**Kick-off: ratchet cable cutter**

Electricians and cable jointers need a one-hand cutter for heavy copper and aluminium cable, used in trenches and switchrooms where long-handled shears don't fit. We want a ratchet cable cutter: a hooked jaw and a moving blade, closed by repeated squeezes. It is not for steel wire or live cable.

**Cutting**
- Cable up to 300 mm², 30 mm over the sheath, including cable with no free end within reach. Take 10 kN at the edge as the largest cable's demand.
- No more than 400 N from the hand, and no more than 40 squeezes for the largest cable.
- The moving handle swings no more than 35°.
- A hand's full 400 N on a jammed cut must not bend or break anything.

**Handling**
- No longer than 300 mm with blades and handles shut; no heavier than 0.8 kg.
- At least 15 mm between the shut grips, so that fingers aren't pinched.
- At least 2.5 mm of soft covering over the steel where the hand lies.
- The hand that holds the tool must be able to abandon a cut part-way.
- The handles stay shut in a tool bag against a 50 N pull.
- The user takes up blade wear with ordinary spanners.
- Outdoor use in damp and dust. Users wipe and oil their tools.

**Making**
- 10,000 a year, at a works cost of 30 euros or less.
- We are a hand-tool maker. We have no broaching machine, and the smallest milling cutter we run in production is 1.5 mm. Assembly is by hand at small presses, so keep adjustments few.

Please come back with a layout, the forces worked through, and a plain list of anything that falls short.

# The design

## What 10 kN asks of a short tool

I take the cut's resistance at 22.5 mm from the pivot axis, close to the centre of a 30 mm cable that lies against the pivot's eye. The largest cut therefore needs 10 kN × 22.5 mm = 225 N·m on the moving blade. I take the hand's force at 120 mm from the handle's pivot.

There are two load cases: the 10 kN cut, and 400 N on a jam.

| Option | At the brief's limits | Result |
|---|---|---|
| Plain two-lever shear | 225 N·m / 400 N = 563 mm of handle | too long |
| Ratchet, two 2.8° teeth a squeeze | blade turns 6.7° instead of 3.9°, so the force ratio falls from 29 to 17; 10 kN takes 590 N | too hard |
| Ratchet, one 2 mm tooth a squeeze | 1.9° each; 95° of cut takes 50 squeezes | too slow |
| Ratchet, one 2.9 mm tooth a squeeze | 95° / 2.8° = 34 squeezes | taken |

## A short crank behind one tooth

The moving blade is a sickle with 53 saw teeth on a 60 mm radius. The handle's round knuckle sits 7.8 mm from its pin and thrusts a drive pawl against the rim.

The handle swings 38°. In the first 10° the pawl drops into the teeth; the other 28° turn the sickle 3.9°. One tooth needs 2.8°, which leaves 1.1° for play and stretch.

The thrust line passes 7.7 mm from the handle pin when the drive begins and 5.6 mm at the end. Without friction the ratio is:

- start: 120/7.7 × 47/22.5 = 33
- end: 120/5.6 × 52/22.5 = 50

With friction at 0.1 I estimate 29 and 42. The worst hand force for 10 kN is then 10,000/29 = 345 N.

The drive pawl has one tooth. Pawl and rim turn about 8° against each other in a stroke, so two teeth would not share the load. Its 0.75 mm nose rolls in a 0.8 mm gullet, which the 1.5 mm cutter can reach.

## Three layers of flat plate

The fixed blade lies below. Sickle, pawls and handle share a 5.8 mm gap, and a cover closes it. Fixed blade, sickle and handle are all 6 mm plate ground to 5.6 mm: one stock and one grinding thickness, which serves the cost.

I considered leaving the cover off. The pivot nut's spacer has a radius of only 5.75 mm, a poor hold on a rim at 60 mm. The cover reaches up to 9 mm over the rim and limits its lift to the 0.2 mm of spare gap. It also gives both pawl and handle pins a second support.

The bevels face outward at 40°, so flat faces shear on each other. The pivot bolt's journal ends inside the sickle, and a lock nut sets 0.06 mm of play.

## Keeping the gain, and giving it up

A two-tooth holding pawl on the front pin bears the cable's spring-back while the hand opens. A return spring pushes the drive pawl back until a ramp on it climbs a round post, 0.6 mm clear of the teeth.

The release therefore has only the holding pawl to lift. A thumb lever does this through a flat release lever, whose arms of about 28 and 9 mm, square to the contacts, multiply the stud's force by about 3 at the pawl.

Turned the other way, the thumb lever's nose catches the drive pawl. A peg ties that pawl to the knuckle, so the handles stay shut. One lever does both jobs, which saves a separate latch.

A 6 mm dowel in the handle runs in a closed track and ends both strokes. Full hand force there, 140 mm from the pin, gives 400 × 140/10.5 = 5.3 kN, or 190 MPa of shear in the dowel.

## Grips in two coats

One coat would be nearly 8 mm thick between the steel's flat and the grip's surface, slow to cool and prone to sink marks. A moulded liner fills the middle and an outer coat gives the shape. The liner keys through two holes and behind a barb on the core; the outer coat is moulded onto the liner and fills its pin holes.

## Pieces, materials and processes

| Pieces | Material | Process and what it asks |
|---|---|---|
| Fixed blade, sickle | 42CrMo4, 52 HRC | blank, drill, mill, harden, grind; one thickness, stock for grinding |
| Moving handle | 42CrMo4, 50 HRC | the same; a stepped knuckle |
| Drive and holding pawls | 42CrMo4, 52 HRC | metal injection moulding; spring stems and pegs in one piece |
| Frame pins, pivot bolt, spring post | 42CrMo4, 42 to 48 HRC | head, harden, grind; lead-in cones |
| Pivot and cover spacers | 42CrMo4, 42 HRC | head, pierce, harden; cover spacer ground to length |
| Cover | S355 | blank, drill, ream, mill; not hardened |
| Cover bolt, lever rivet, latch stud | 23MnB4 | cold-head; rivet tails left soft |
| Release lever | C45, 45 HRC | pierce, blank, harden; webs wider than the sheet |
| Thumb lever | DC01, nickel | blank and joggle; holes clear of the bends |
| Springs | spring steel | coil |
| Grip liners and grips | PVC | mould on the cores; 1.5° draft |

Bought: two M6 lock nuts to ISO 7040, two size 6 clips to DIN 6799, and one 6 × 10 hardened dowel to ISO 8734. The steel parts without plating are blackened, apart from the springs and the dowel.

## Building it up from the fixed blade

1. Mould liners and grips on both cores.
2. Press pivot bolt and frame pins in from below, the spring post from above.
3. Lay in cover spacer and release lever. Rivet the stud to the thumb lever, and the lever to the fixed blade.
4. Press the dowel into the handle and set the handle on the rear pin.
5. Fit each pawl with its spring, and grease.
6. Add cover, clips, cover bolt and nut.
7. Fit sickle, spacer and lock nut. The play between the blades is the only adjustment.

## Check against the brief

The new crank, deeper sickle, drive tooth, guard position and firmer catch asked for below are not in the model that follows. All five hold up its release.

| Target | Verdict |
|---|---|
| 30 mm cable, no free end | met: 33 mm between the edges with the drive pawl in mesh; the jaw opens sideways |
| 400 N for 10 kN | to be tested at mid-grip: by estimate 345 N with the hand's force 120 mm from the pin, and 345 × 120/115 = 360 N at mid-grip. Grips 20 mm nearer the pin would take 345 × 120/95 = 436 N there. The crank and rim asked for below make it 360 × 8.5/7.8 × 60/65 = 362 N, to be measured, since the friction is a guess. **Missed** with the hand hard against the guard, about 96 mm from the pin: 345 × 120/96 = 431 N, so the moving grip's guard must sit 10 mm farther out: 431 × 96/106 × 8.5/7.8 × 60/65 = 393 N with the new crank and rim, to be measured too |
| 40 squeezes | to be tested: I estimate 34, and 34 × 65/60 = 37 with the larger rim |
| 35° swing | **missed**: 38°, of which 28° drive. At 120 mm from its pin the open handle stands about 110 mm from the fixed grip's axis, and at 140 mm about 123 mm, wide for a small hand. A crank of 8.5 mm instead of 7.8 mm gives 38° × 7.8/8.5 = 34.9°; the pawl's path must be redrawn and the swing checked on it |
| 400 N on a jam | **missed** at the sickle's slim tip: it bears an estimated 6.5 kN at first bite, while a full squeeze, if grease leaves hardly any friction, gives, 140 mm from the pin, 400 × 33 × 140/120 = 15.4 kN at the stroke's start and 400 × 50 × 140/120 = 23.3 kN at its end. Soft cable asks far less there, but a solid bar would break it. At the end of a stalled stroke the skin of the drive tooth and gullet also passes yield, which by estimate it reaches at 20 kN. The sickle must be deepened, inward at the tip where the cable doesn't reach and outward by a rim of 65 mm radius, with pawls and cover moved to suit, to bear 23.3 × 7.8/8.5 × 65/60 = 23 kN with the new crank and rim. The drive tooth and gullet must be reshaped to bear that load without yielding, and sickle and pawl tested at it |
| 300 mm long | met: at most 278 mm, and 278 + 2 × 5 = 288 mm with the larger rim |
| 0.8 kg | to be weighed: adding up the pieces gives 0.71 kg, and I estimate 0.06 kg more steel in the larger rim, so 0.77 kg |
| 15 mm between grips | met: about 18 mm at the collars |
| 2.5 mm covering | met: about 3.2 mm at the thinnest place under the hand, over the corners of the steel's barb |
| Abandon a cut one-handed | to be tested: at most about 40 N at the thumb against 1 kN of spring-back. The thumb lever's tail runs down the neck to about 10 mm from the grip, and the thumb pushes it toward the moving handle; a tail 20 mm shorter would be out of easy reach. A harder jam needs a small squeeze first, then the lever, then letting go |
| Shut against 50 N | to be tested: I estimate 60 N at 120 mm from the pin, but 60 × 120/140 = 51 N at 140 mm, and 51 × 8.5/7.8 = 56 N there with the new crank. **Missed** for a pull at the grip's very end, 175 mm from the pin: 60 × 120/175 = 41 N, and 41 × 8.5/7.8 = 45 N with the new crank, so the catch must hold more firmly. The latched handles keep about 5° of play, 13° with the sickle swung out |
| Wear taken up by spanner | met: 10 mm hexagons on the pivot's nut and bolt |
| Damp and dust | to be tested: blackened and greased, but there are no seals, so it relies on the user's oil |
| 30 euros | not costed; served by the common plate, one-piece pawls, unhardened cover and shared thumb lever. Pieces, bought parts and assembly must be priced before release |
| 10,000 a year, 1.5 mm cutter, no broach | cutter and broach met: 0.8 mm gullets, milled. 10,000 a year isn't shown: the time to mill a sickle's gullets must be worked out against the machine hours at hand |

design.py (build123d, millimetres) builds the pieces and their assembly, and ends with product, the parts list, where each made piece names the folder of its shop programs. Its other words: bodies: what moves as one, the first standing still; joins: how the copies of a body hold; joints: a tree, each at 0 in the pose drawn; stops: copies that meet at the end of a range; followers: pushed along until they touch; springs: their two ends; order: each copy with the way it comes from, and how far; show: about six seconds of the product at work; stands: false if it is held, hung or bolted down; yearly: how many are made in a year; spec: the ratings, loads, sizes and flows of such a product.

FILE: design.py
"""Ratchet cable cutter for 300 mm2. Plan origin: the blade pivot; z = 0: the plane in which the blades shear.

A squeeze swings the handle's knuckle, which thrusts the drive pawl, and the sickle's toothed rim with it, one tooth on.
The holding pawl keeps the gain. The return spring drives handle and drive pawl back, until that pawl climbs a post, clear of the teeth.
With its tail pushed toward the moving handle, the thumb lever lifts the holding pawl through the release lever, and the sickle is free.
A jammed cut is freed by squeezing a little, pushing the lever, and letting the handle go.
Turned the other way, the lever's nose catches the drive pawl, whose peg in the knuckle keeps the handles shut until the next squeeze.
Pins, knuckle and teeth are greased.
"""
from math import atan2, copysign, cos, degrees, radians, sin, tan

from build123d import *


# Layers: fixed blade below, sickle, pawls and handle in the gap, cover above
PLATE = 5.6  # 6 mm plate, ground on both faces
GAP = 5.8
COVER = 5
SHEET = 1.5
BLADE_PLAY = 0.06  # set, and taken up after wear, by the lock nut
LIFT = 16  # of the shearing plane above the floor
PRESS, RUN = 0.02, 0.1  # added to a pressed shaft in its ground bore, taken off a running one
LEAD, CONE = 0.3, 0.6  # a journal ends so far inside its hole; a chamfer's length
SEAT_END = -0.5  # a short cone leads from a pin's journal up to its press seat

# Pivots
BOLT_D, THREAD_D, THREAD_L = 8, 6, 10.3
BOLT_AF, BOLT_HEAD, NECK_D, NECK_L = 10, 4, 5.35, 1.2  # hexagon and the thread's run-out
SPACER_D, SPACER_BORE, SPACER_H = 11.5, 6.2, 3
FRONT_PIN, REAR_PIN = (66.3, -11.5), (94.5, -33)
PIN_D, PIN_NECK, PIN_END = 8, 7, 2.3
PIN_SINK, PIN_HEAD_D = 10, 9.7  # countersunk, just under flush
CLIP_BORE, CLIP_D, CLIP_T, GROOVE_W = 6, 12, 0.7, 0.75  # DIN 6799 size 6
CLIP_TURNS, CLIP_GAP = (135, 5), 0.3  # the gap leaves room for a cover of thick-rolled plate

# The cover bolt clamps the cover on a spacer, on which the release lever turns
COVER_BOLT, DOME_D, DOME_H = (76, -27.3), 18, 2.4
SLEEVE_D, NUT_ROOM, TIP_SLOT = 8.5, 9, (1.2, 1.5)  # the spacer; the bolt's end on the back, and the slot that it is held by

# Ratchet: saw teeth on the sickle's rim
# They are coarser than broached ones, so that an end mill reaches their round gullets
RIM, APEX, GULLET = 60, 58.1, 0.8  # APEX: where a tooth's back and the next flank would meet
PITCH, LAND, LEAN = 2.8, 0.4, 0.6  # degrees
FIRST_TOOTH, TEETH = 28.3, 53
NOTCH, NOTCH_R, NOSE_R = 60.6, 0.3, 0.75  # the pawls' teeth

# Outlines are corners (x, y, radius)
SICKLE = [(-49.5, 3.2, 2), (-30.5, 7, 34), (-15, -6.3, 8), (8, -11.5, 8), (8, 8.3, 8), (-5, 8.3, 4), (-17.3, 29.3, 12),
          (24, 44.5, 20), (41, 27.5, 40), (47.5, 17, 1), (53.3, 19.2, 1.5)]
FINGER_HOLE, FINGER_SIZE, FINGER_TURN = (-38.7, 22.7), (11.8, 6.3), 60
EDGE_ANGLE, HOLLOW_ANGLE = 40, 27
SICKLE_EDGE = [(43, 12, 0), (33.5, 28, 30), (21.5, 44, 12), (-17.7, 29.8, 12.3), (-4.2, 6.5, 10), (13, 21, 0)]
# The bevel widens toward the throat: a second, flatter bevel is ground there
SICKLE_HOLLOW = [(19, 31, 0), (14, 39.3, 4), (-15.2, 29.4, 8), (-5.5, 12.3, 8), (12, 27, 0)]
# Chamfered edges, from and to, under the sickle's tip and at the mouth of the gap that it enters
CHAMFER, TIP_LEAD = 1, ((44.6, 15.9), (56.2, 20.3))
FRAME_LEAD, COVER_LEAD = ((61.5, 3.5), (51.9, -8.3)), ((61.8, 3.3), (49.3, -18.6))
# The fixed blade; its eye under the sickle and its heel under the cover
HOOK = [(8.3, 9, 8.3), (-16.5, 8, 15), (-16.5, -43.5, 33), (55, -56.5, 4)]
HEEL = [(76.5, -65, 6), (76.5, -51, 5), (82, -44, 4), (101, -45.2, 3), (108, -32.5, 3), (96.5, -17.5, 8), (61.5, 3.5, 5), (37.5, -26, 20),
        (5, -25, 18), (8.3, -3, 10)]
# The fixed blade's bevel, on its underside
HOOK_EDGE = [(26, 4, 0), (7, -13, 5), (12.5, -25.5, 14), (38, -26.6, 20), (52, -8, 12), (44, 8, 0)]
COVER_OUTLINE = [(61.8, 3.3, 4.5), (42.5, -30.5, 12), (32.5, -39.5, 5), (36, -46, 6), (57.5, -55.5, 4), (66.5, -42.3, 13),
                 (101, -44.5, 6), (106.5, -36.5, 6), (106, -31, 4)]
CREASE, CREASE_TURN, WING_SLOPE = (42.5, -30.5), -26, 9

# Handles: x along the grip, y toward its guard
HANDLE_TURN, SWING = -37.5, 38  # the first quarter of the swing lowers the drive pawl, the rest cuts
MOVING_GRIP = (41, 0.8)
FIXED_GRIP, FIXED_TURN = (71.6, -92.9), -76
# Half a tang. The grip's mould shuts on its neck, and the grip keys behind its barb and through its holes
TANG = [(-2, 7.5, 0), (0, 7.5, 0), (16, 4.3, 40), (101, 3, 1.5), (103, 4.3, 1.5), (124, 3, 2.5)]
KEY_HOLES, KEY_D = [(35, 0), (55, 0)], 3.5
# The moving handle's head, under the cover
HANDLE_HEAD = [(12.2, -6.7, 6), (8.4, -11.4, 4.5), (1.3, -11.4, 4.5), (-4.6, -4.4, 3), (-15.7, -4.4, 5), (-15.7, 6, 5), (0, 8.3, 20)]
KNUCKLE, KNUCKLE_R = (5, -6), 5  # the round face on which the drive pawl sits
KNUCKLE_CUT = (193, 135, 2.5)  # from angle, sweep, width
STEP_ENDS, STEP_R, STEP_DEPTH = (222, 268), 2.25, 2.4  # in the knuckle's top, where the drive pawl's tongue swings
PEG_HOLE = KEY_D  # loose round the pawl's peg, so that the knuckle takes all the thrust
STOP_R, STOP_AT, STOP_D, STOP_L = 10.5, 175.5, 6, 10  # the hardened dowel that ends both strokes
STOP_BORE = STOP_D - PRESS / 2  # the dowel's m6 gives the rest of its interference
TRACK_PLAY = 0.25

# Pawls, each about its pivot; MESH: the rim's angle in its axes, REST: its lean with the sickle away
DRIVE_REST, DRIVE_SHUT = 6.15, 40.7  # SHUT: its turn on the knuckle over a full squeeze
DRIVE_TOOTH = [(-53.3, -2.9, 1), (-55, 2.2, NOSE_R), (-51.8, 1.2, 2)]  # one tooth, which rolls in the gullet as the pawl swings
DRIVE_RAMP = [(-44.2, 6.4, 1), (-39.9, 2.2, 4), (-32.4, 3.9, 6)]  # slides on the spring post
DRIVE_BACK = [(-15.3, 2.9, 0.3), (-14.8, 8.6, 0.8), (-11.9, 8.6, 1.5), (-8.5, 2.7, 2), (-3, 2.3, 0), (-2.5, -4.7, 0)]
DRIVE_BELLY = [(-13.4, -2.7, 20), (-22.4, -2.6, 6), (-26.4, -3.6, 6), (-40.4, -3, 10)]
DRIVE_CATCH = [(-47.4, -1.4, 0.8), (-48.3, -4.7, 0.3), (-51.5, -4.7, 1)]  # for the thumb lever's nose
DRIVE_SEAT, DRIVE_STEM = (-15, 5.9), (3.2, 9)
TONGUE_W, TONGUE_T, TONGUE_PEG = 3.6, 2.2, 2.5  # reaches over the knuckle; the length of its peg, which ties the handle to the pawl
HOLD_MESH, HOLD_REST, HOLD_HUB = -26, -0.7, 6.5
HOLD_BODY = [(-5.5, -1, 0), (5.5, -2, 0), (8.3, -9, 2), (4, -11.3, 2), (1.5, -7.3, 2), (-3.6, -8.3, 1), (-5.7, -17.4, 1), (-10.3, -17.4, 1)]
HOLD_SEAT, HOLD_STEM = (-4.6, -12.4), (3, 6)
HOLD_PEG, PEG_D = (5, -8.1), 3  # on its underside, for the release lever

# Springs: wire, outside diameter, active coils, free length; the return spring's post
RETURN_SPRING = (0.9, 5.5, 15, 29.5)
PAWL_SPRING = (0.6, 4.5, 8, 14.5)
POST, POST_D, POST_SPIGOT, SPIGOT_L = (54.5, -36.2), 10, 6, 5
POST_POCKET, POCKET_Z = 6, 2.5

# Release lever and its recess in the fixed blade, about the cover bolt: a finger for the peg, a vee that centres the stud
RELEASE_LEVER = [(6.3, -2.5, 6), (6.3, 8.5, 6), (-4.3, 4.9, 1.5), (-7.4, 8.2, 0.8), (-9.8, 6, 0.8), (-6.5, -1, 10), (-7.6, -34.8, 1.5),
                 (-0.9, -34.8, 0.8), (-5.05, -29.9, 1), (-1.6, -22.6, 3)]
RECESS_OUTLINE = [(6.7, -2.7, 6), (6.7, 7.5, 6), (-5, 11.3, 3), (-11, 7.3, 1.6), (-7.7, -1, 5), (-13.1, -35.3, 2), (-1, -35.3, 1.6), (-1.2, -22.8, 3)]
RECESS, RELEASE = 1.7, 8

# Thumb lever: x square to its joggle
LEVER_AT, LEVER_TURN, LATCH, PUSH = (60, -57.5), -20, -14, 23
LEVER = [(-17.8, -1.6, 1), (-16.6, -6, 2), (3, -6.3, 4.5), (4.3, -2.3, 0.8), (9.3, -2.3, 2), (20, -19, 2.5), (26.3, -15.5, 2.5),
         (15, 2.3, 2), (18, 13.8, 2.8), (9, 6.3, 1), (-2, 6.3, 8)]
JOGGLE_AT, JOGGLE_RISE, JOGGLE_R = 5, 2.2, 1  # two bends of 45 degrees
LEVER_PLAY, STUD_R, STUD_AT = 0.1, 13, 22.5
RIVET_DOME, STUD_DOME = (8.5, 1.8), (5, 1.2)  # across, high
RIVET, RIVET_SET = (5, 4), (6, 1.2)  # body and tail; as set on the back
STUD, STUD_END = (3.5, 2.5), -4.5  # body and tail; it reaches into a slot of the fixed blade

# Grip, as rows (x, inner y, outer y, half height, inner radius, outer radius)
DRAFT = 1.5
BACK_FLARE = [(9.5, -5, 13, 12, 1.5, 9.8), (13.5, -5.2, 10, 11.3, 1.5, 9.7), (17.5, -5.4, 8.4, 10.9, 1.5, 9.6),
              (21.5, -5.5, 7.8, 10.7, 1.5, 9.5), (25.5, -5.5, 7.7, 10.6, 1.5, 9.5)]
BACK_TAIL = [(111, *BACK_FLARE[-1][1:]), (117, -5.5, 7.6, 10.4, 1.5, 9.3), (123, -5, 7.2, 9.9, 1.5, 8.8), (129, -3, 5.3, 7.5, 1.5, 6)]
RAIL_FLARE = [(9, -9.6, -2.5, 12.6, 3.8, 1), (14, -8.5, -3.4, 11.8, 2.6, 1), (19, -7.9, -3.9, 11.4, 1.9, 1), (24, -7.7, -4, 11.2, 1.6, 1)]
END = [(102, -7.2, -4.5, 10.5, 1, 0.8), (106, -8.9, -3.7, 11.5, 1.7, 1), (110, -9.1, -3.4, 11.6, 1.8, 1.3), (114, -8.8, -2.8, 11.6, 1.8, 1.8),
       (118, -8.5, -1, 11.5, 1.9, 3), (122, -8, 2.4, 11.3, 2.2, 5.4), (126, -7, 5, 10.8, 2.6, 6.6), (130, -5.2, 5.7, 9.7, 3.1, 6.3),
       (133, -2.8, 5, 7.2, 2.9, 4.2), (134.5, 0, 3.2, 2.8, 1.3, 1.5)]
NOSE = (0, 8, -9.7, 10.5, 12, 4.8, 6, 1.8)  # from x, to x, then as a row, and the edge's radius
GUARD = (3.5, 12.5, -10.2, 20, 13.2, 5, 9.5, 3.4)
LINER = [(2.5, -8.2, 8.2, 4.2, 0.8, 0.8), (6, -8.2, 8.2, 8.2, 2, 5), (16, -6.1, 6.2, 7.7, 1.5, 4.5), (117, -5.4, 5.2, 7.4, 1.5, 4.5),
         (125, -4.5, 4.4, 6.5, 1.5, 4), (130, -2, 2.8, 4.5, 1, 1.5)]
LINER_PIN, LINER_PIN_D = (112, 0), 3  # holes left by the pins that steady the tang; the outer coat fills them
LINER_FIN = (6.3, 9.7, -4, 16.5, 10, 3, 6.5, 1)  # stiffens the guard


def radial(radius, angle, centre=(0, 0)):
    return Vector(centre) + Vector(radius * cos(radians(angle)), radius * sin(radians(angle)))


def at(point, z=0, turn=0):
    return Location(Vector(point) + Vector(0, 0, z), turn)


def placed(place, corners):
    """Corners moved to a place."""
    return [(*tuple((place * Pos(x, y)).position)[:2], r) for x, y, r in corners]


def outline(corners):
    """A face from corners with their radii."""
    with BuildSketch(mode=Mode.PRIVATE) as sketch:
        with BuildLine():
            FilletPolyline([c[:2] for c in corners], radius=[c[2] for c in corners], close=True)
        make_face()
    return sketch.face()


def fanned(corners, start, centre=(0, 0)):
    """Corners from (distance, angle, radius)."""
    return [(*tuple(radial(d, start + angle, centre))[:2], r) for d, angle, r in corners]


def saw_teeth():
    """The sickle's teeth, anticlockwise: land, steep flank, gullet, sloping back."""
    tooth = [(RIM, -LEAN - LAND, 0), (RIM, -LEAN, 0), (APEX, 0, GULLET)]
    return [corner for k in range(TEETH) for corner in fanned(tooth, FIRST_TOOTH + k * PITCH)][:-1]


def pawl_teeth(mesh, centre):
    """Two teeth, with the rim's flanks and steeper backs."""
    lean = LEAN * (NOTCH - APEX) / (RIM - APEX)
    return fanned([(NOTCH, -lean, 0), (APEX, 0, NOSE_R), (NOTCH, PITCH - lean, NOTCH_R), (APEX, PITCH, NOSE_R),
                  (NOTCH, 2 * PITCH - lean, 2 * NOTCH_R)], mesh, centre)


def bevel(edge, angle, way=1):
    """What a bevel takes off: it opens from the edge, at z = 0, through the plate."""
    with BuildPart(mode=Mode.PRIVATE) as wedge:
        extrude(outline(edge), PLATE, dir=(0, 0, way))
        draft(wedge.faces().filter_by(Axis.Z, reverse=True), Plane.XY, way * (angle - 90))
    return wedge.part


def lead_in(ends, way):
    """What a chamfer along a straight edge takes off the face at z = 0."""
    with BuildPart(mode=Mode.PRIVATE) as wedge:
        with BuildSketch():
            SlotArc(Edge.make_line(*ends), 2 * CHAMFER + RUN / 2)
        extrude(amount=way * CHAMFER, taper=45)
    return wedge.part


def arc_slot(centre, radius, start, sweep, width):
    with BuildSketch(mode=Mode.PRIVATE) as slot:
        with BuildLine():
            path = CenterArc(centre, radius, start, sweep)
        SlotArc(path, width)
    return slot.face()


def track(centre, radius, start, sweep, d):
    """An arc slot in which a pin of diameter d runs free at the sides and meets both ends."""
    short = copysign(degrees(TRACK_PLAY / radius), sweep)
    return arc_slot(centre, radius, start + short, sweep - 2 * short, d + 2 * TRACK_PLAY)


def turned(corners):
    """A round piece about z, from the corners (r, z, radius) of its half section."""
    with BuildPart(mode=Mode.PRIVATE) as piece:
        with BuildSketch(Plane.XZ):
            add(outline(corners))
        revolve(axis=Axis.Z)
    return piece.part


ON_BASE = (Align.CENTER, Align.CENTER, Align.MIN)
TANG_OUTLINE = TANG + [(x, -y, r) for x, y, r in reversed(TANG)]
FIXED_TANG, MOVING_TANG = at(FIXED_GRIP, -PLATE / 2, FIXED_TURN) * Rot(X=180), at(MOVING_GRIP, PLATE / 2)
FRAME = HOOK + placed(FIXED_TANG, TANG_OUTLINE) + HEEL
HANDLE = HANDLE_HEAD + placed(MOVING_TANG, TANG_OUTLINE)
FRAME_KEYS, HANDLE_KEYS = ([tuple((tang * at(p)).position)[:2] for p in KEY_HOLES] for tang in (FIXED_TANG, MOVING_TANG))
FRAME_SEATS = [((0, 0), BOLT_D), (FRONT_PIN, PIN_D), (REAR_PIN, PIN_D), (POST, POST_SPIGOT)]
FRAME_HOLES = [*FRAME_SEATS, (COVER_BOLT, SPACER_BORE), (LEVER_AT, RIVET[1]), *[(p, KEY_D) for p in FRAME_KEYS]]
HANDLE_HOLES = [((0, 0), PIN_D), (radial(STOP_R, STOP_AT), STOP_BORE), (KNUCKLE, PEG_HOLE), *[(p, KEY_D) for p in HANDLE_KEYS]]
DRIVE_PAWL = DRIVE_TOOTH + DRIVE_RAMP + DRIVE_BACK + DRIVE_BELLY + DRIVE_CATCH
HOLDING_PAWL = pawl_teeth(HOLD_MESH, -Vector(FRONT_PIN)) + HOLD_BODY
KNUCKLE_SLOT = (KNUCKLE, KNUCKLE_R + KNUCKLE_CUT[2] / 2, *KNUCKLE_CUT)
STOP_TRACK = (REAR_PIN, STOP_R, HANDLE_TURN + STOP_AT, -SWING, STOP_D)
STUD_TRACK = (LEVER_AT, STUD_R, LEVER_TURN + STUD_AT + LATCH, PUSH - LATCH, STUD[0] - RUN)
MID = (GAP - PLATE) / 2
TOP = GAP + COVER
JOURNAL = PLATE - LEAD  # of the pivot bolt

HANDLE_PLACE = at(REAR_PIN, MID, HANDLE_TURN)
KNUCKLE_AT = (HANDLE_PLACE * at(KNUCKLE)).position
DRIVE_PLACE = at(KNUCKLE_AT, turn=DRIVE_REST)
HOLD_PLACE = at(FRONT_PIN, MID, HOLD_REST)
RETURN_ENDS = (at(POST, GAP / 2).position, (DRIVE_PLACE * at(DRIVE_SEAT, PLATE / 2)).position)
PAWL_SEAT, SLEEVE_AT = (HOLD_PLACE * at(HOLD_SEAT, PLATE / 2)).position, at(COVER_BOLT, GAP / 2).position
PAWL_ENDS = (PAWL_SEAT, SLEEVE_AT + (PAWL_SEAT - SLEEVE_AT).normalized() * (SLEEVE_D - RUN) / 2)


def length(ends):
    return (ends[1] - ends[0]).length


def heading(ends):
    return degrees(atan2(ends[1].Y - ends[0].Y, ends[1].X - ends[0].X))


def recess():
    return outline(placed(at(COVER_BOLT), RECESS_OUTLINE))


def knuckle_step():
    with BuildSketch(mode=Mode.PRIVATE) as step:
        Polygon(KNUCKLE, *[radial(KNUCKLE_R, angle, KNUCKLE) for angle in STEP_ENDS], align=None)
        offset(amount=STEP_R)
    return step.face()


def make_fixed_blade():
    with BuildPart() as blade:
        with BuildSketch():
            add(outline(FRAME))
            add([track(*STOP_TRACK), track(*STUD_TRACK)], mode=Mode.SUBTRACT)
            for point, d in FRAME_HOLES:
                with Locations(point):
                    Circle(d / 2, mode=Mode.SUBTRACT)
        extrude(amount=-PLATE)
        with Locations([at(pin, -PLATE) * Rot(X=180) for pin in (FRONT_PIN, REAR_PIN)]):
            CounterSinkHole(PIN_D / 2, PIN_SINK / 2, counter_sink_angle=90)
        with BuildSketch():
            add(recess())
        extrude(amount=-RECESS, mode=Mode.SUBTRACT)
        add(bevel(HOOK_EDGE, EDGE_ANGLE, -1), mode=Mode.SUBTRACT)
        add(lead_in(FRAME_LEAD, -1), mode=Mode.SUBTRACT)
    return blade.part


def make_moving_blade():
    with BuildPart() as blade:
        with BuildSketch():
            add(outline(SICKLE + saw_teeth()))
            Circle(BOLT_D / 2, mode=Mode.SUBTRACT)
            with Locations(FINGER_HOLE):
                Ellipse(*FINGER_SIZE, rotation=FINGER_TURN, mode=Mode.SUBTRACT)
        extrude(amount=PLATE)
        add(bevel(SICKLE_HOLLOW, HOLLOW_ANGLE), mode=Mode.SUBTRACT)
        add(bevel(SICKLE_EDGE, EDGE_ANGLE), mode=Mode.SUBTRACT)
        add(lead_in(TIP_LEAD, 1), mode=Mode.SUBTRACT)
    return blade.part


def make_cover():
    with BuildPart() as cover:
        with BuildSketch():
            add(outline(COVER_OUTLINE))
            with Locations(FRONT_PIN, REAR_PIN):
                Circle(PIN_NECK / 2, mode=Mode.SUBTRACT)
            with Locations(COVER_BOLT):
                Circle(SPACER_BORE / 2, mode=Mode.SUBTRACT)
        extrude(amount=COVER)
        add(lead_in(COVER_LEAD, 1), mode=Mode.SUBTRACT)
        split(bisect_by=Plane(at(CREASE, COVER, CREASE_TURN) * Rot(X=WING_SLOPE)), keep=Keep.BOTTOM)
    return cover.part


def make_moving_handle():
    with BuildPart() as handle:
        with BuildSketch():
            add(outline(HANDLE))
            add(arc_slot(*KNUCKLE_SLOT), mode=Mode.SUBTRACT)
            for point, d in HANDLE_HOLES:
                with Locations(point):
                    Circle(d / 2, mode=Mode.SUBTRACT)
        extrude(amount=PLATE)
        with BuildSketch(Plane.XY.offset(PLATE)):
            add(knuckle_step())
        extrude(amount=-STEP_DEPTH, mode=Mode.SUBTRACT)
    return handle.part


def stem(seat, turn, d, long):
    """The pin on a pawl that guides its spring."""
    with BuildPart(mode=Mode.PRIVATE) as pin:
        with Locations(at(seat, PLATE / 2, turn) * Rot(Y=90) * Pos(Z=-1)):
            Cylinder(d / 2, long + 1, align=ON_BASE)
        chamfer(pin.edges().filter_by(GeomType.CIRCLE), CONE)
    return pin.part

def make_drive_pawl():
    with BuildPart() as pawl:
        with BuildSketch():
            add(outline(DRIVE_PAWL))
            Circle(KNUCKLE_R + RUN / 4, mode=Mode.SUBTRACT)
        extrude(amount=PLATE)
        add(stem(DRIVE_SEAT, heading(RETURN_ENDS[::-1]) - DRIVE_REST, *DRIVE_STEM))
        with BuildSketch(Plane.XY.offset(PLATE)):
            SlotArc(Edge.make_line((0, 0), (-KNUCKLE_R, 0)), TONGUE_W)
        extrude(amount=-TONGUE_T)
        with Locations(Pos(Z=PLATE - TONGUE_T - TONGUE_PEG)):
            Cylinder(PEG_D / 2, TONGUE_PEG, align=ON_BASE)
    return pawl.part


def make_holding_pawl(bore=PIN_D):
    with BuildPart() as pawl:
        with BuildSketch():
            add(outline(HOLDING_PAWL))
            Circle(HOLD_HUB)
            Circle(bore / 2, mode=Mode.SUBTRACT)
        extrude(amount=PLATE)
        add(stem(HOLD_SEAT, heading(PAWL_ENDS) - HOLD_REST, *HOLD_STEM))
        with Locations(at(HOLD_PEG, -SHEET)):
            Cylinder(PEG_D / 2, SHEET, align=ON_BASE)
    return pawl.part


def make_release_lever():
    with BuildPart() as lever:
        with BuildSketch():
            add(outline(RELEASE_LEVER))
            Circle(SLEEVE_D / 2, mode=Mode.SUBTRACT)
        extrude(amount=SHEET)
    return lever.part

def cover_bolt_section(thread=THREAD_D):
    """The thread starts inside the fixed blade, so that the nut never reaches its run-out."""
    end, start = -PLATE - NUT_ROOM, 2 - PLATE
    return [(0, end, 0), (THREAD_D / 2 - CONE, end, 0), (thread / 2, end + CONE, 0), (thread / 2, start, 0), (THREAD_D / 2, start + CONE, 0),
            (THREAD_D / 2, TOP, 0), (DOME_D / 2, TOP, 0.3), (DOME_D / 2, TOP + DOME_H - 0.4, 0.8), (DOME_D / 6, TOP + DOME_H, 30), (0, TOP + DOME_H, 0)]


def make_cover_bolt():
    with BuildPart() as bolt:
        add(turned(cover_bolt_section()))
        with Locations(Pos(Z=-PLATE - NUT_ROOM)):
            Box(THREAD_D, *TIP_SLOT, align=ON_BASE, mode=Mode.SUBTRACT)
    return bolt.part


def pin_section(stock=0):
    seat, journal, neck = (d / 2 + stock for d in (PIN_D + PRESS, PIN_D - RUN / 2, PIN_NECK - RUN / 2))
    apex = PIN_SINK / 2 - PLATE
    crown, end = apex - PIN_HEAD_D / 2, TOP + PIN_END
    return [(0, crown, 0), (PIN_HEAD_D / 2, crown, 0), (seat, apex - seat, 0), (seat, SEAT_END, 0), (journal, -LEAD, 0), (journal, GAP, 0),
            (neck, GAP, 0), (neck, end, 0.3), (0, end, 0)]


def make_frame_pin():
    with BuildPart() as pin:
        add(turned(pin_section()))
        with BuildSketch(Plane.XY.offset(TOP + CLIP_GAP)):
            Circle(PIN_NECK / 2)
            Circle(CLIP_BORE / 2, mode=Mode.SUBTRACT)
        extrude(amount=GROOVE_W, mode=Mode.SUBTRACT)
    return pin.part


def bolt_section(stock=0, thread=THREAD_D):
    """The shank. Its journal ends inside the sickle, so that the lock nut sets the blades' play."""
    seat, journal, neck = (d / 2 + stock for d in (BOLT_D + PRESS, BOLT_D - RUN / 2, NECK_D))
    end = JOURNAL + THREAD_L
    return [(seat, -PLATE, 0), (seat, SEAT_END, 0), (journal, -LEAD, 0), (journal, JOURNAL + stock, 0),
            (neck, JOURNAL + stock, 0), (neck, JOURNAL + NECK_L, 0), (thread / 2, JOURNAL + NECK_L + 0.3, 0),
            (thread / 2, end - CONE, 0), (THREAD_D / 2 - CONE, end, 0), (0, end, 0)]


def make_pivot_bolt():
    with BuildPart() as bolt:
        with BuildSketch(Plane.XY.offset(-PLATE)):
            RegularPolygon(BOLT_AF / 2, 6, major_radius=False)
        extrude(amount=-BOLT_HEAD)
        add(turned([(0, -PLATE, 0), *bolt_section()]))
    return bolt.part


def ring(outside, bore, height):
    with BuildPart(mode=Mode.PRIVATE) as piece:
        Cylinder(outside / 2, height, align=ON_BASE)
        Hole(bore / 2)
    return piece.part


def make_pivot_spacer():
    return ring(SPACER_D, SPACER_BORE, SPACER_H)


def make_cover_spacer():
    return ring(SLEEVE_D - RUN, SPACER_BORE, RECESS + GAP)


def post_section(stock=0):
    spigot = (POST_SPIGOT + PRESS) / 2 + stock
    return [(0, -SPIGOT_L, 0), (spigot - CONE / 3, -SPIGOT_L, 0), (spigot, CONE - SPIGOT_L, 0), (spigot, 0, 0), (POST_D / 2, 0, 0.2),
            (POST_D / 2, GAP, 0.4), (0, GAP, 0)]


def make_spring_post():
    with BuildPart() as post:
        add(turned(post_section()))
        with BuildSketch(Plane.YZ):
            SlotCenterPoint((0, GAP), (0, POCKET_Z), POST_POCKET)
        extrude(amount=POST_D, mode=Mode.SUBTRACT)
    return post.part


def make_return_spring():
    wire, outside, *_ = RETURN_SPRING
    return ring(outside, outside - 2 * wire, length(RETURN_ENDS))


def make_pawl_spring():
    wire, outside, *_ = PAWL_SPRING
    return ring(outside, outside - 2 * wire, length(PAWL_ENDS))


def make_thumb_lever():
    inner, outer, end = JOGGLE_R, JOGGLE_R + SHEET, 30
    low, high = (JOGGLE_AT + r * tan(radians(45 / 2)) for r in (outer, inner))
    side = [(-end, 0, 0), (low, 0, outer), (low + JOGGLE_RISE, JOGGLE_RISE, inner), (end, JOGGLE_RISE, 0), (end, JOGGLE_RISE + SHEET, 0),
            (high + JOGGLE_RISE, JOGGLE_RISE + SHEET, outer), (high, SHEET, inner), (-end, SHEET, 0)]
    with BuildPart() as lever:
        with BuildSketch(Plane.XZ):
            add(outline(side))
        extrude(amount=end, both=True)
        with BuildSketch():
            add(outline(LEVER))
            Circle(RIVET[0] / 2, mode=Mode.SUBTRACT)
            with Locations(radial(STUD_R, STUD_AT)):
                Circle(STUD[1] / 2, mode=Mode.SUBTRACT)
        extrude(amount=JOGGLE_RISE + SHEET, mode=Mode.INTERSECT)
    return lever.part


def dome(d, high, z, way=1):
    """The corners of a rivet's head, from its rim to the axis."""
    return [(d / 2, z, 0), (d / 2, z + way * 0.6 * high, high / 2), (d / 5, z + way * high, d), (0, z + way * high, 0)]


def rivet_section():
    """From the head down: the body on which the lever turns, its shoulder, the tail through the fixed blade."""
    (body, tail), under = ((d - RUN) / 2 for d in RIVET), SHEET + 2 * LEVER_PLAY
    return [*dome(*RIVET_DOME, under)[::-1], (body, under, 0), (body, 0, 0), (tail, 0, 0), (tail, -PLATE, 0)]


def make_lever_rivet():
    return turned([*rivet_section(), *dome(*RIVET_SET, -PLATE, -1)])


def stud_section():
    """From its foot up: the body, its shoulder, the tail through the thumb lever."""
    (body, tail), under = ((d - RUN) / 2 for d in STUD), LEVER_PLAY + JOGGLE_RISE
    return [(0, STUD_END, 0), (body, STUD_END, 0.4), (body, under, 0), (tail, under, 0), (tail, under + SHEET, 0)]


def make_latch_stud():
    return turned([*stud_section(), *dome(*STUD_DOME, LEVER_PLAY + JOGGLE_RISE + SHEET)])


def grip_section(x, inner, outer, high, inner_r, outer_r):
    lean = high * tan(radians(DRAFT))
    upper = [(outer - lean, high, outer_r), (inner + lean, high, inner_r)]
    return Plane.YZ.offset(x) * outline([(outer, 0, 0), *upper, (inner, 0, 0), *[(y, -z, r) for y, z, r in upper[::-1]]])


def collar(start, end, inner, outer, high, inner_r, outer_r, edge_r):
    """A rounded block across the grip: its nose, its guard."""
    with BuildPart(mode=Mode.PRIVATE) as block:
        with BuildSketch():
            with Locations((start, inner)):
                Rectangle(end - start, outer - inner, align=Align.MIN)
        extrude(amount=high, taper=DRAFT)
        fillet(block.edges().filter_by(Axis.X).group_by(Axis.Z)[-1].sort_by(Axis.Y)[0], inner_r)
        fillet(block.edges().filter_by(Axis.X).group_by(Axis.Z)[-1].sort_by(Axis.Y)[-1], outer_r)
        ends = block.faces().sort_by(Axis.X)
        fillet([e for f in (ends[0], ends[-1]) for e in f.edges() if e.center().Z > 0.1], edge_r)
        mirror(about=Plane.XY)
    return block.part


def make_tang():
    """The end of a handle core, round which a grip is moulded."""
    with BuildPart() as tang:
        extrude(outline(TANG_OUTLINE), PLATE / 2, both=True)
        with Locations(KEY_HOLES):
            Hole(KEY_D / 2)
    return tang.part


def grip_body():
    """A round back for the palm, a flat rail on the inner side, a thickened end, and the guard."""
    with BuildPart(mode=Mode.PRIVATE) as back:
        loft([grip_section(*row) for row in BACK_FLARE])
        extrude(grip_section(*BACK_FLARE[-1]), BACK_TAIL[0][0] - BACK_FLARE[-1][0], dir=(1, 0, 0))
        loft([grip_section(*row) for row in BACK_TAIL])
    with BuildPart(mode=Mode.PRIVATE) as rail:
        loft([grip_section(*row) for row in RAIL_FLARE])
        extrude(grip_section(*RAIL_FLARE[-1]), END[2][0] - 1 - RAIL_FLARE[-1][0], dir=(1, 0, 0))
    with BuildPart(mode=Mode.PRIVATE) as body:
        add(back.part)
        add(rail.part)
        loft([grip_section(*row) for row in END])
        add(collar(*GUARD))
        add(collar(*NOSE))
    return body.part


def liner_body():
    with BuildPart(mode=Mode.PRIVATE) as body:
        loft([grip_section(*row) for row in LINER], ruled=True)
        add(collar(*LINER_FIN))
        with BuildSketch():
            with Locations(LINER_PIN):
                Circle(LINER_PIN_D / 2)
        extrude(amount=10, both=True, taper=-DRAFT, mode=Mode.SUBTRACT)
    return body.part


def make_grip_liner():
    with BuildPart() as liner:
        add(liner_body())
        add(make_tang(), mode=Mode.SUBTRACT)
    return liner.part


def make_grip():
    with BuildPart() as grip:
        add(grip_body())
        add(make_tang() + liner_body(), mode=Mode.SUBTRACT)
    return grip.part


def make_lock_nut():
    with BuildPart() as nut:  # ISO 7040 M6
        with BuildSketch():
            RegularPolygon(5, 6, major_radius=False)
        extrude(amount=7)
        add(turned([(THREAD_D / 2, 0, 0), (5, 0, 0), (5.8, 0.6, 0), (5.8, 4.6, 0), (4.7, 5.2, 0), (4.7, 7, 0.8), (THREAD_D / 2, 7, 0)]),
            mode=Mode.INTERSECT)
    return nut.part


def make_clip():
    with BuildPart() as clip:  # DIN 6799, without its inner lugs
        add(ring(CLIP_D, CLIP_BORE, CLIP_T))
        Box(CLIP_D, 5.2, CLIP_T, align=(Align.MIN, Align.CENTER, Align.MIN), mode=Mode.SUBTRACT)
    return clip.part


def make_stop_dowel():
    with BuildPart() as dowel:
        Cylinder(STOP_D / 2, STOP_L, align=ON_BASE)
        chamfer(dowel.edges().filter_by(GeomType.CIRCLE), 0.5)
    return dowel.part


def along(ends):
    return Plane(ends[0], z_dir=ends[1] - ends[0]).location


def spot(point, z=0):
    return list((Pos(Z=LIFT) * at(point, z)).position)


if __name__ == "__main__":
    up = Pos(Z=LIFT)
    pin, clip, nut, liner, grip = make_frame_pin(), make_clip(), make_lock_nut(), make_grip_liner(), make_grip()
    tangs = [FIXED_TANG, HANDLE_PLACE * MOVING_TANG]
    assembly = Compound(children=[
        up * make_fixed_blade(),  # Fixed blade-1
        up * Pos(Z=BLADE_PLAY / 2) * make_moving_blade(),  # Moving blade-1
        up * make_pivot_bolt(),  # Pivot bolt-1
        up * Pos(Z=PLATE + BLADE_PLAY) * make_pivot_spacer(),  # Pivot spacer-1
        up * at((0, 0), PLATE + BLADE_PLAY + SPACER_H, 30) * nut,  # Lock nut-1
        *[up * at(p) * pin for p in (FRONT_PIN, REAR_PIN)],  # Frame pin
        *[up * at(p, TOP + CLIP_GAP, turn) * clip for p, turn in zip((FRONT_PIN, REAR_PIN), CLIP_TURNS)],  # Clip
        up * Pos(Z=GAP) * make_cover(),  # Cover-1
        up * at(COVER_BOLT) * make_cover_bolt(),  # Cover bolt-1
        up * at(COVER_BOLT, -RECESS) * make_cover_spacer(),  # Cover spacer-1
        up * at(COVER_BOLT, -PLATE) * Rot(X=180) * nut,  # Lock nut-2
        up * HANDLE_PLACE * make_moving_handle(),  # Moving handle-1
        up * HANDLE_PLACE * at(radial(STOP_R, STOP_AT), PLATE - STOP_L) * make_stop_dowel(),  # Stop dowel-1
        up * DRIVE_PLACE * make_drive_pawl(),  # Drive pawl-1
        up * HOLD_PLACE * make_holding_pawl(),  # Holding pawl-1
        up * along(PAWL_ENDS) * make_pawl_spring(),  # Pawl spring-1
        up * at(POST, turn=heading(RETURN_ENDS)) * make_spring_post(),  # Spring post-1
        up * along(RETURN_ENDS) * make_return_spring(),  # Return spring-1
        up * at(COVER_BOLT, RUN - RECESS) * make_release_lever(),  # Release lever-1
        up * at(LEVER_AT, LEVER_PLAY, LEVER_TURN) * make_thumb_lever(),  # Thumb lever-1
        up * at(radial(STUD_R, LEVER_TURN + STUD_AT, LEVER_AT)) * make_latch_stud(),  # Latch stud-1
        up * at(LEVER_AT) * make_lever_rivet(),  # Lever rivet-1
        *[up * place * liner for place in tangs],  # Grip liner
        *[up * place * grip for place in tangs],  # Grip
    ])


def made(name, material, finish="blackened steel", **more):
    return {name: {"folder": name.lower().replace(" ", "_"), "material": material, "finish": finish, **more}}


def hinge(name, moves, point, on="frame", **more):
    return {"name": name, "type": "hinge", "on": on, "moves": moves, "at": spot(point), "axis": [0, 0, 1], **more}


def put(*copies, way=(0, 0, 1), travel=25):
    return {"put": list(copies), "from": list(way), "travel": travel}


def move(seconds, **joints):
    return {"move": joints, "seconds": seconds}


BITE = HOLD_MESH - FIRST_TOOTH - 43 * PITCH - 0.05
IDLE, OVERTRAVEL = 8.5, 1.1  # of the handle, before the drive pawl bears; of the sickle, past the holding pawl's click
ALLOY, BELOW = "alloy steel 42CrMo4", (0, 0, -1)
product = {
    "name": "Ratchet cable cutter",
    "yearly": 10000,
    "pieces": {
        **made("Fixed blade", ALLOY), **made("Moving blade", ALLOY), **made("Moving handle", ALLOY),
        **made("Drive pawl", ALLOY), **made("Holding pawl", ALLOY), **made("Frame pin", ALLOY),
        **made("Pivot bolt", ALLOY), **made("Pivot spacer", ALLOY), **made("Spring post", ALLOY),
        **made("Cover", "structural steel S355"), **made("Cover bolt", "bolt steel 23MnB4"), **made("Cover spacer", ALLOY),
        **made("Return spring", "spring steel", "steel"), **made("Pawl spring", "spring steel", "steel"),
        **made("Release lever", "steel C45"), **made("Thumb lever", "steel DC01", "nickel"),
        **made("Latch stud", "bolt steel 23MnB4", "nickel", set=True), **made("Lever rivet", "bolt steel 23MnB4", "nickel", set=True),
        **made("Grip liner", "PVC", "#e2382a plastic"), **made("Grip", "PVC", "#e2382a plastic"),
        "Lock nut": {"bought": "ISO7040 M6", "finish": "zinc steel"},
        "Clip": {"bought": "DIN6799 6", "finish": "blackened steel"},
        "Stop dowel": {"bought": "ISO8734 A 6m6x10 hardened dowel pin, 58 HRC", "material": "bearing steel 100Cr6", "finish": "steel"},
    },
    "bodies": {
        "frame": ["Fixed blade-1"],
        "sickle": ["Moving blade-1"],
        "handle": ["Moving handle-1", "Grip liner-2", "Grip-2", "Stop dowel-1"],
        "driver": ["Drive pawl-1"],
        "holder": ["Holding pawl-1"],
        "lifter": ["Release lever-1"],
        "lever": ["Thumb lever-1", "Latch stud-1"],
    },
    "joins": [
        *[[c, "Fixed blade-1", "press"] for c in ("Pivot bolt-1", "Frame pin-1", "Frame pin-2", "Spring post-1")],
        ["Clip-1", "Frame pin-1", "snap"], ["Clip-2", "Frame pin-2", "snap"], ["Stop dowel-1", "Moving handle-1", "press"],
        ["Lever rivet-1", "Fixed blade-1", "stake"], ["Latch stud-1", "Thumb lever-1", "stake"],
        *[[*pair, "overmould"] for k, core in ((1, "Fixed blade-1"), (2, "Moving handle-1"))
          for pair in ((f"Grip liner-{k}", core), (f"Grip-{k}", core), (f"Grip-{k}", f"Grip liner-{k}"))],
    ],
    "joints": [
        # Only out of mesh is the sickle held by hand; in mesh the pawls drive it, and bar its way back until released
        hinge("blade", "sickle", (0, 0), holds_by="hand"),
        hinge("squeeze", "handle", REAR_PIN, range=[-SWING, 0]),
        # The pawls' travel is ended by the rim, the post and the release lever, just inside these ranges
        hinge("drive", "driver", KNUCKLE_AT, on="handle", range=[-1, SWING + 6]),
        hinge("hold", "holder", FRONT_PIN, range=[-1, RELEASE + 1]),
        hinge("release", "lifter", COVER_BOLT, range=[-RELEASE, 0]),
        # The pawl spring brings the thumb lever back from either side. Only the handle is shut first; the drive pawl follows by itself
        hinge("latch", "lever", LEVER_AT, range=[LATCH, PUSH], after={"squeeze": -SWING, "drive": DRIVE_SHUT}, holds_by="hand"),
    ],
    "stops": [
        *[{"joint": "squeeze", "at": end, "between": ["Stop dowel-1", "Fixed blade-1"]} for end in (-SWING, 0)],
        *[{"joint": "latch", "at": end, "between": ["Latch stud-1", "Fixed blade-1"]} for end in (LATCH, PUSH)],
    ],
    "followers": [
        {"joint": "release", "between": ["Release lever-1", "Latch stud-1"], "toward": 1},
        {"joint": "drive", "between": ["Drive pawl-1", "Moving blade-1", "Spring post-1"], "toward": -1},
        {"joint": "hold", "between": ["Holding pawl-1", "Moving blade-1", "Release lever-1"], "toward": -1},
    ],
    "springs": [
        {"copy": "Return spring-1", "from": ["frame", spot(RETURN_ENDS[0])], "to": ["driver", spot(RETURN_ENDS[1])]},
        {"copy": "Pawl spring-1", "from": ["holder", spot(PAWL_ENDS[0])], "to": ["frame", spot(PAWL_ENDS[1])]},
    ],
    "order": [
        # Liners and grips are not put on, but moulded in place on their cores
        put("Fixed blade-1"), put("Grip liner-1"), put("Grip-1"),
        put("Pivot bolt-1", "Frame pin-1", "Frame pin-2", way=BELOW), put("Spring post-1"), put("Cover spacer-1"), put("Release lever-1"),
        {"group": "lever", "steps": [put("Thumb lever-1"), put("Latch stud-1", way=BELOW)]}, put("@lever"), put("Lever rivet-1"),
        {"group": "handle", "steps": [put("Moving handle-1"), put("Grip liner-2"), put("Grip-2"), put("Stop dowel-1")]}, put("@handle"),
        *[step for pawl, spring, ends, way in (("Drive pawl-1", "Return spring-1", RETURN_ENDS, -1), ("Holding pawl-1", "Pawl spring-1", PAWL_ENDS, 1))
          for step in ({"group": pawl[:-2], "steps": [put(pawl), put(spring, way=radial(way, heading(ends)))]}, put(f"@{pawl[:-2]}"))],
        put("Cover-1"), *[put(f"Clip-{k + 1}", way=radial(-1, turn), travel=10) for k, turn in enumerate(CLIP_TURNS)],
        put("Cover bolt-1", travel=35), put("Lock nut-2", way=BELOW),
        put("Moving blade-1"), put("Pivot spacer-1"), put("Lock nut-1"),
    ],
    "show": [
        move(0.9, blade=BITE),
        *[step for k in range(1, 6) for step in (move(0.1, squeeze=-IDLE), move(0.25, squeeze=-SWING, blade=BITE - k * PITCH - OVERTRAVEL),
                                                 move(0.2, squeeze=0, blade=BITE - k * PITCH))],
        move(0.3, latch=PUSH), move(0.9, blade=0), move(0.2, latch=0),
        move(0.4, squeeze=-SWING), move(0.3, latch=LATCH), move(0.2, latch=0), move(0.3, squeeze=0),
    ],
    "spec": {"grams": 710, "loads": [{"joint": "squeeze", "newtons": 400}]},
    "stands": False,
}
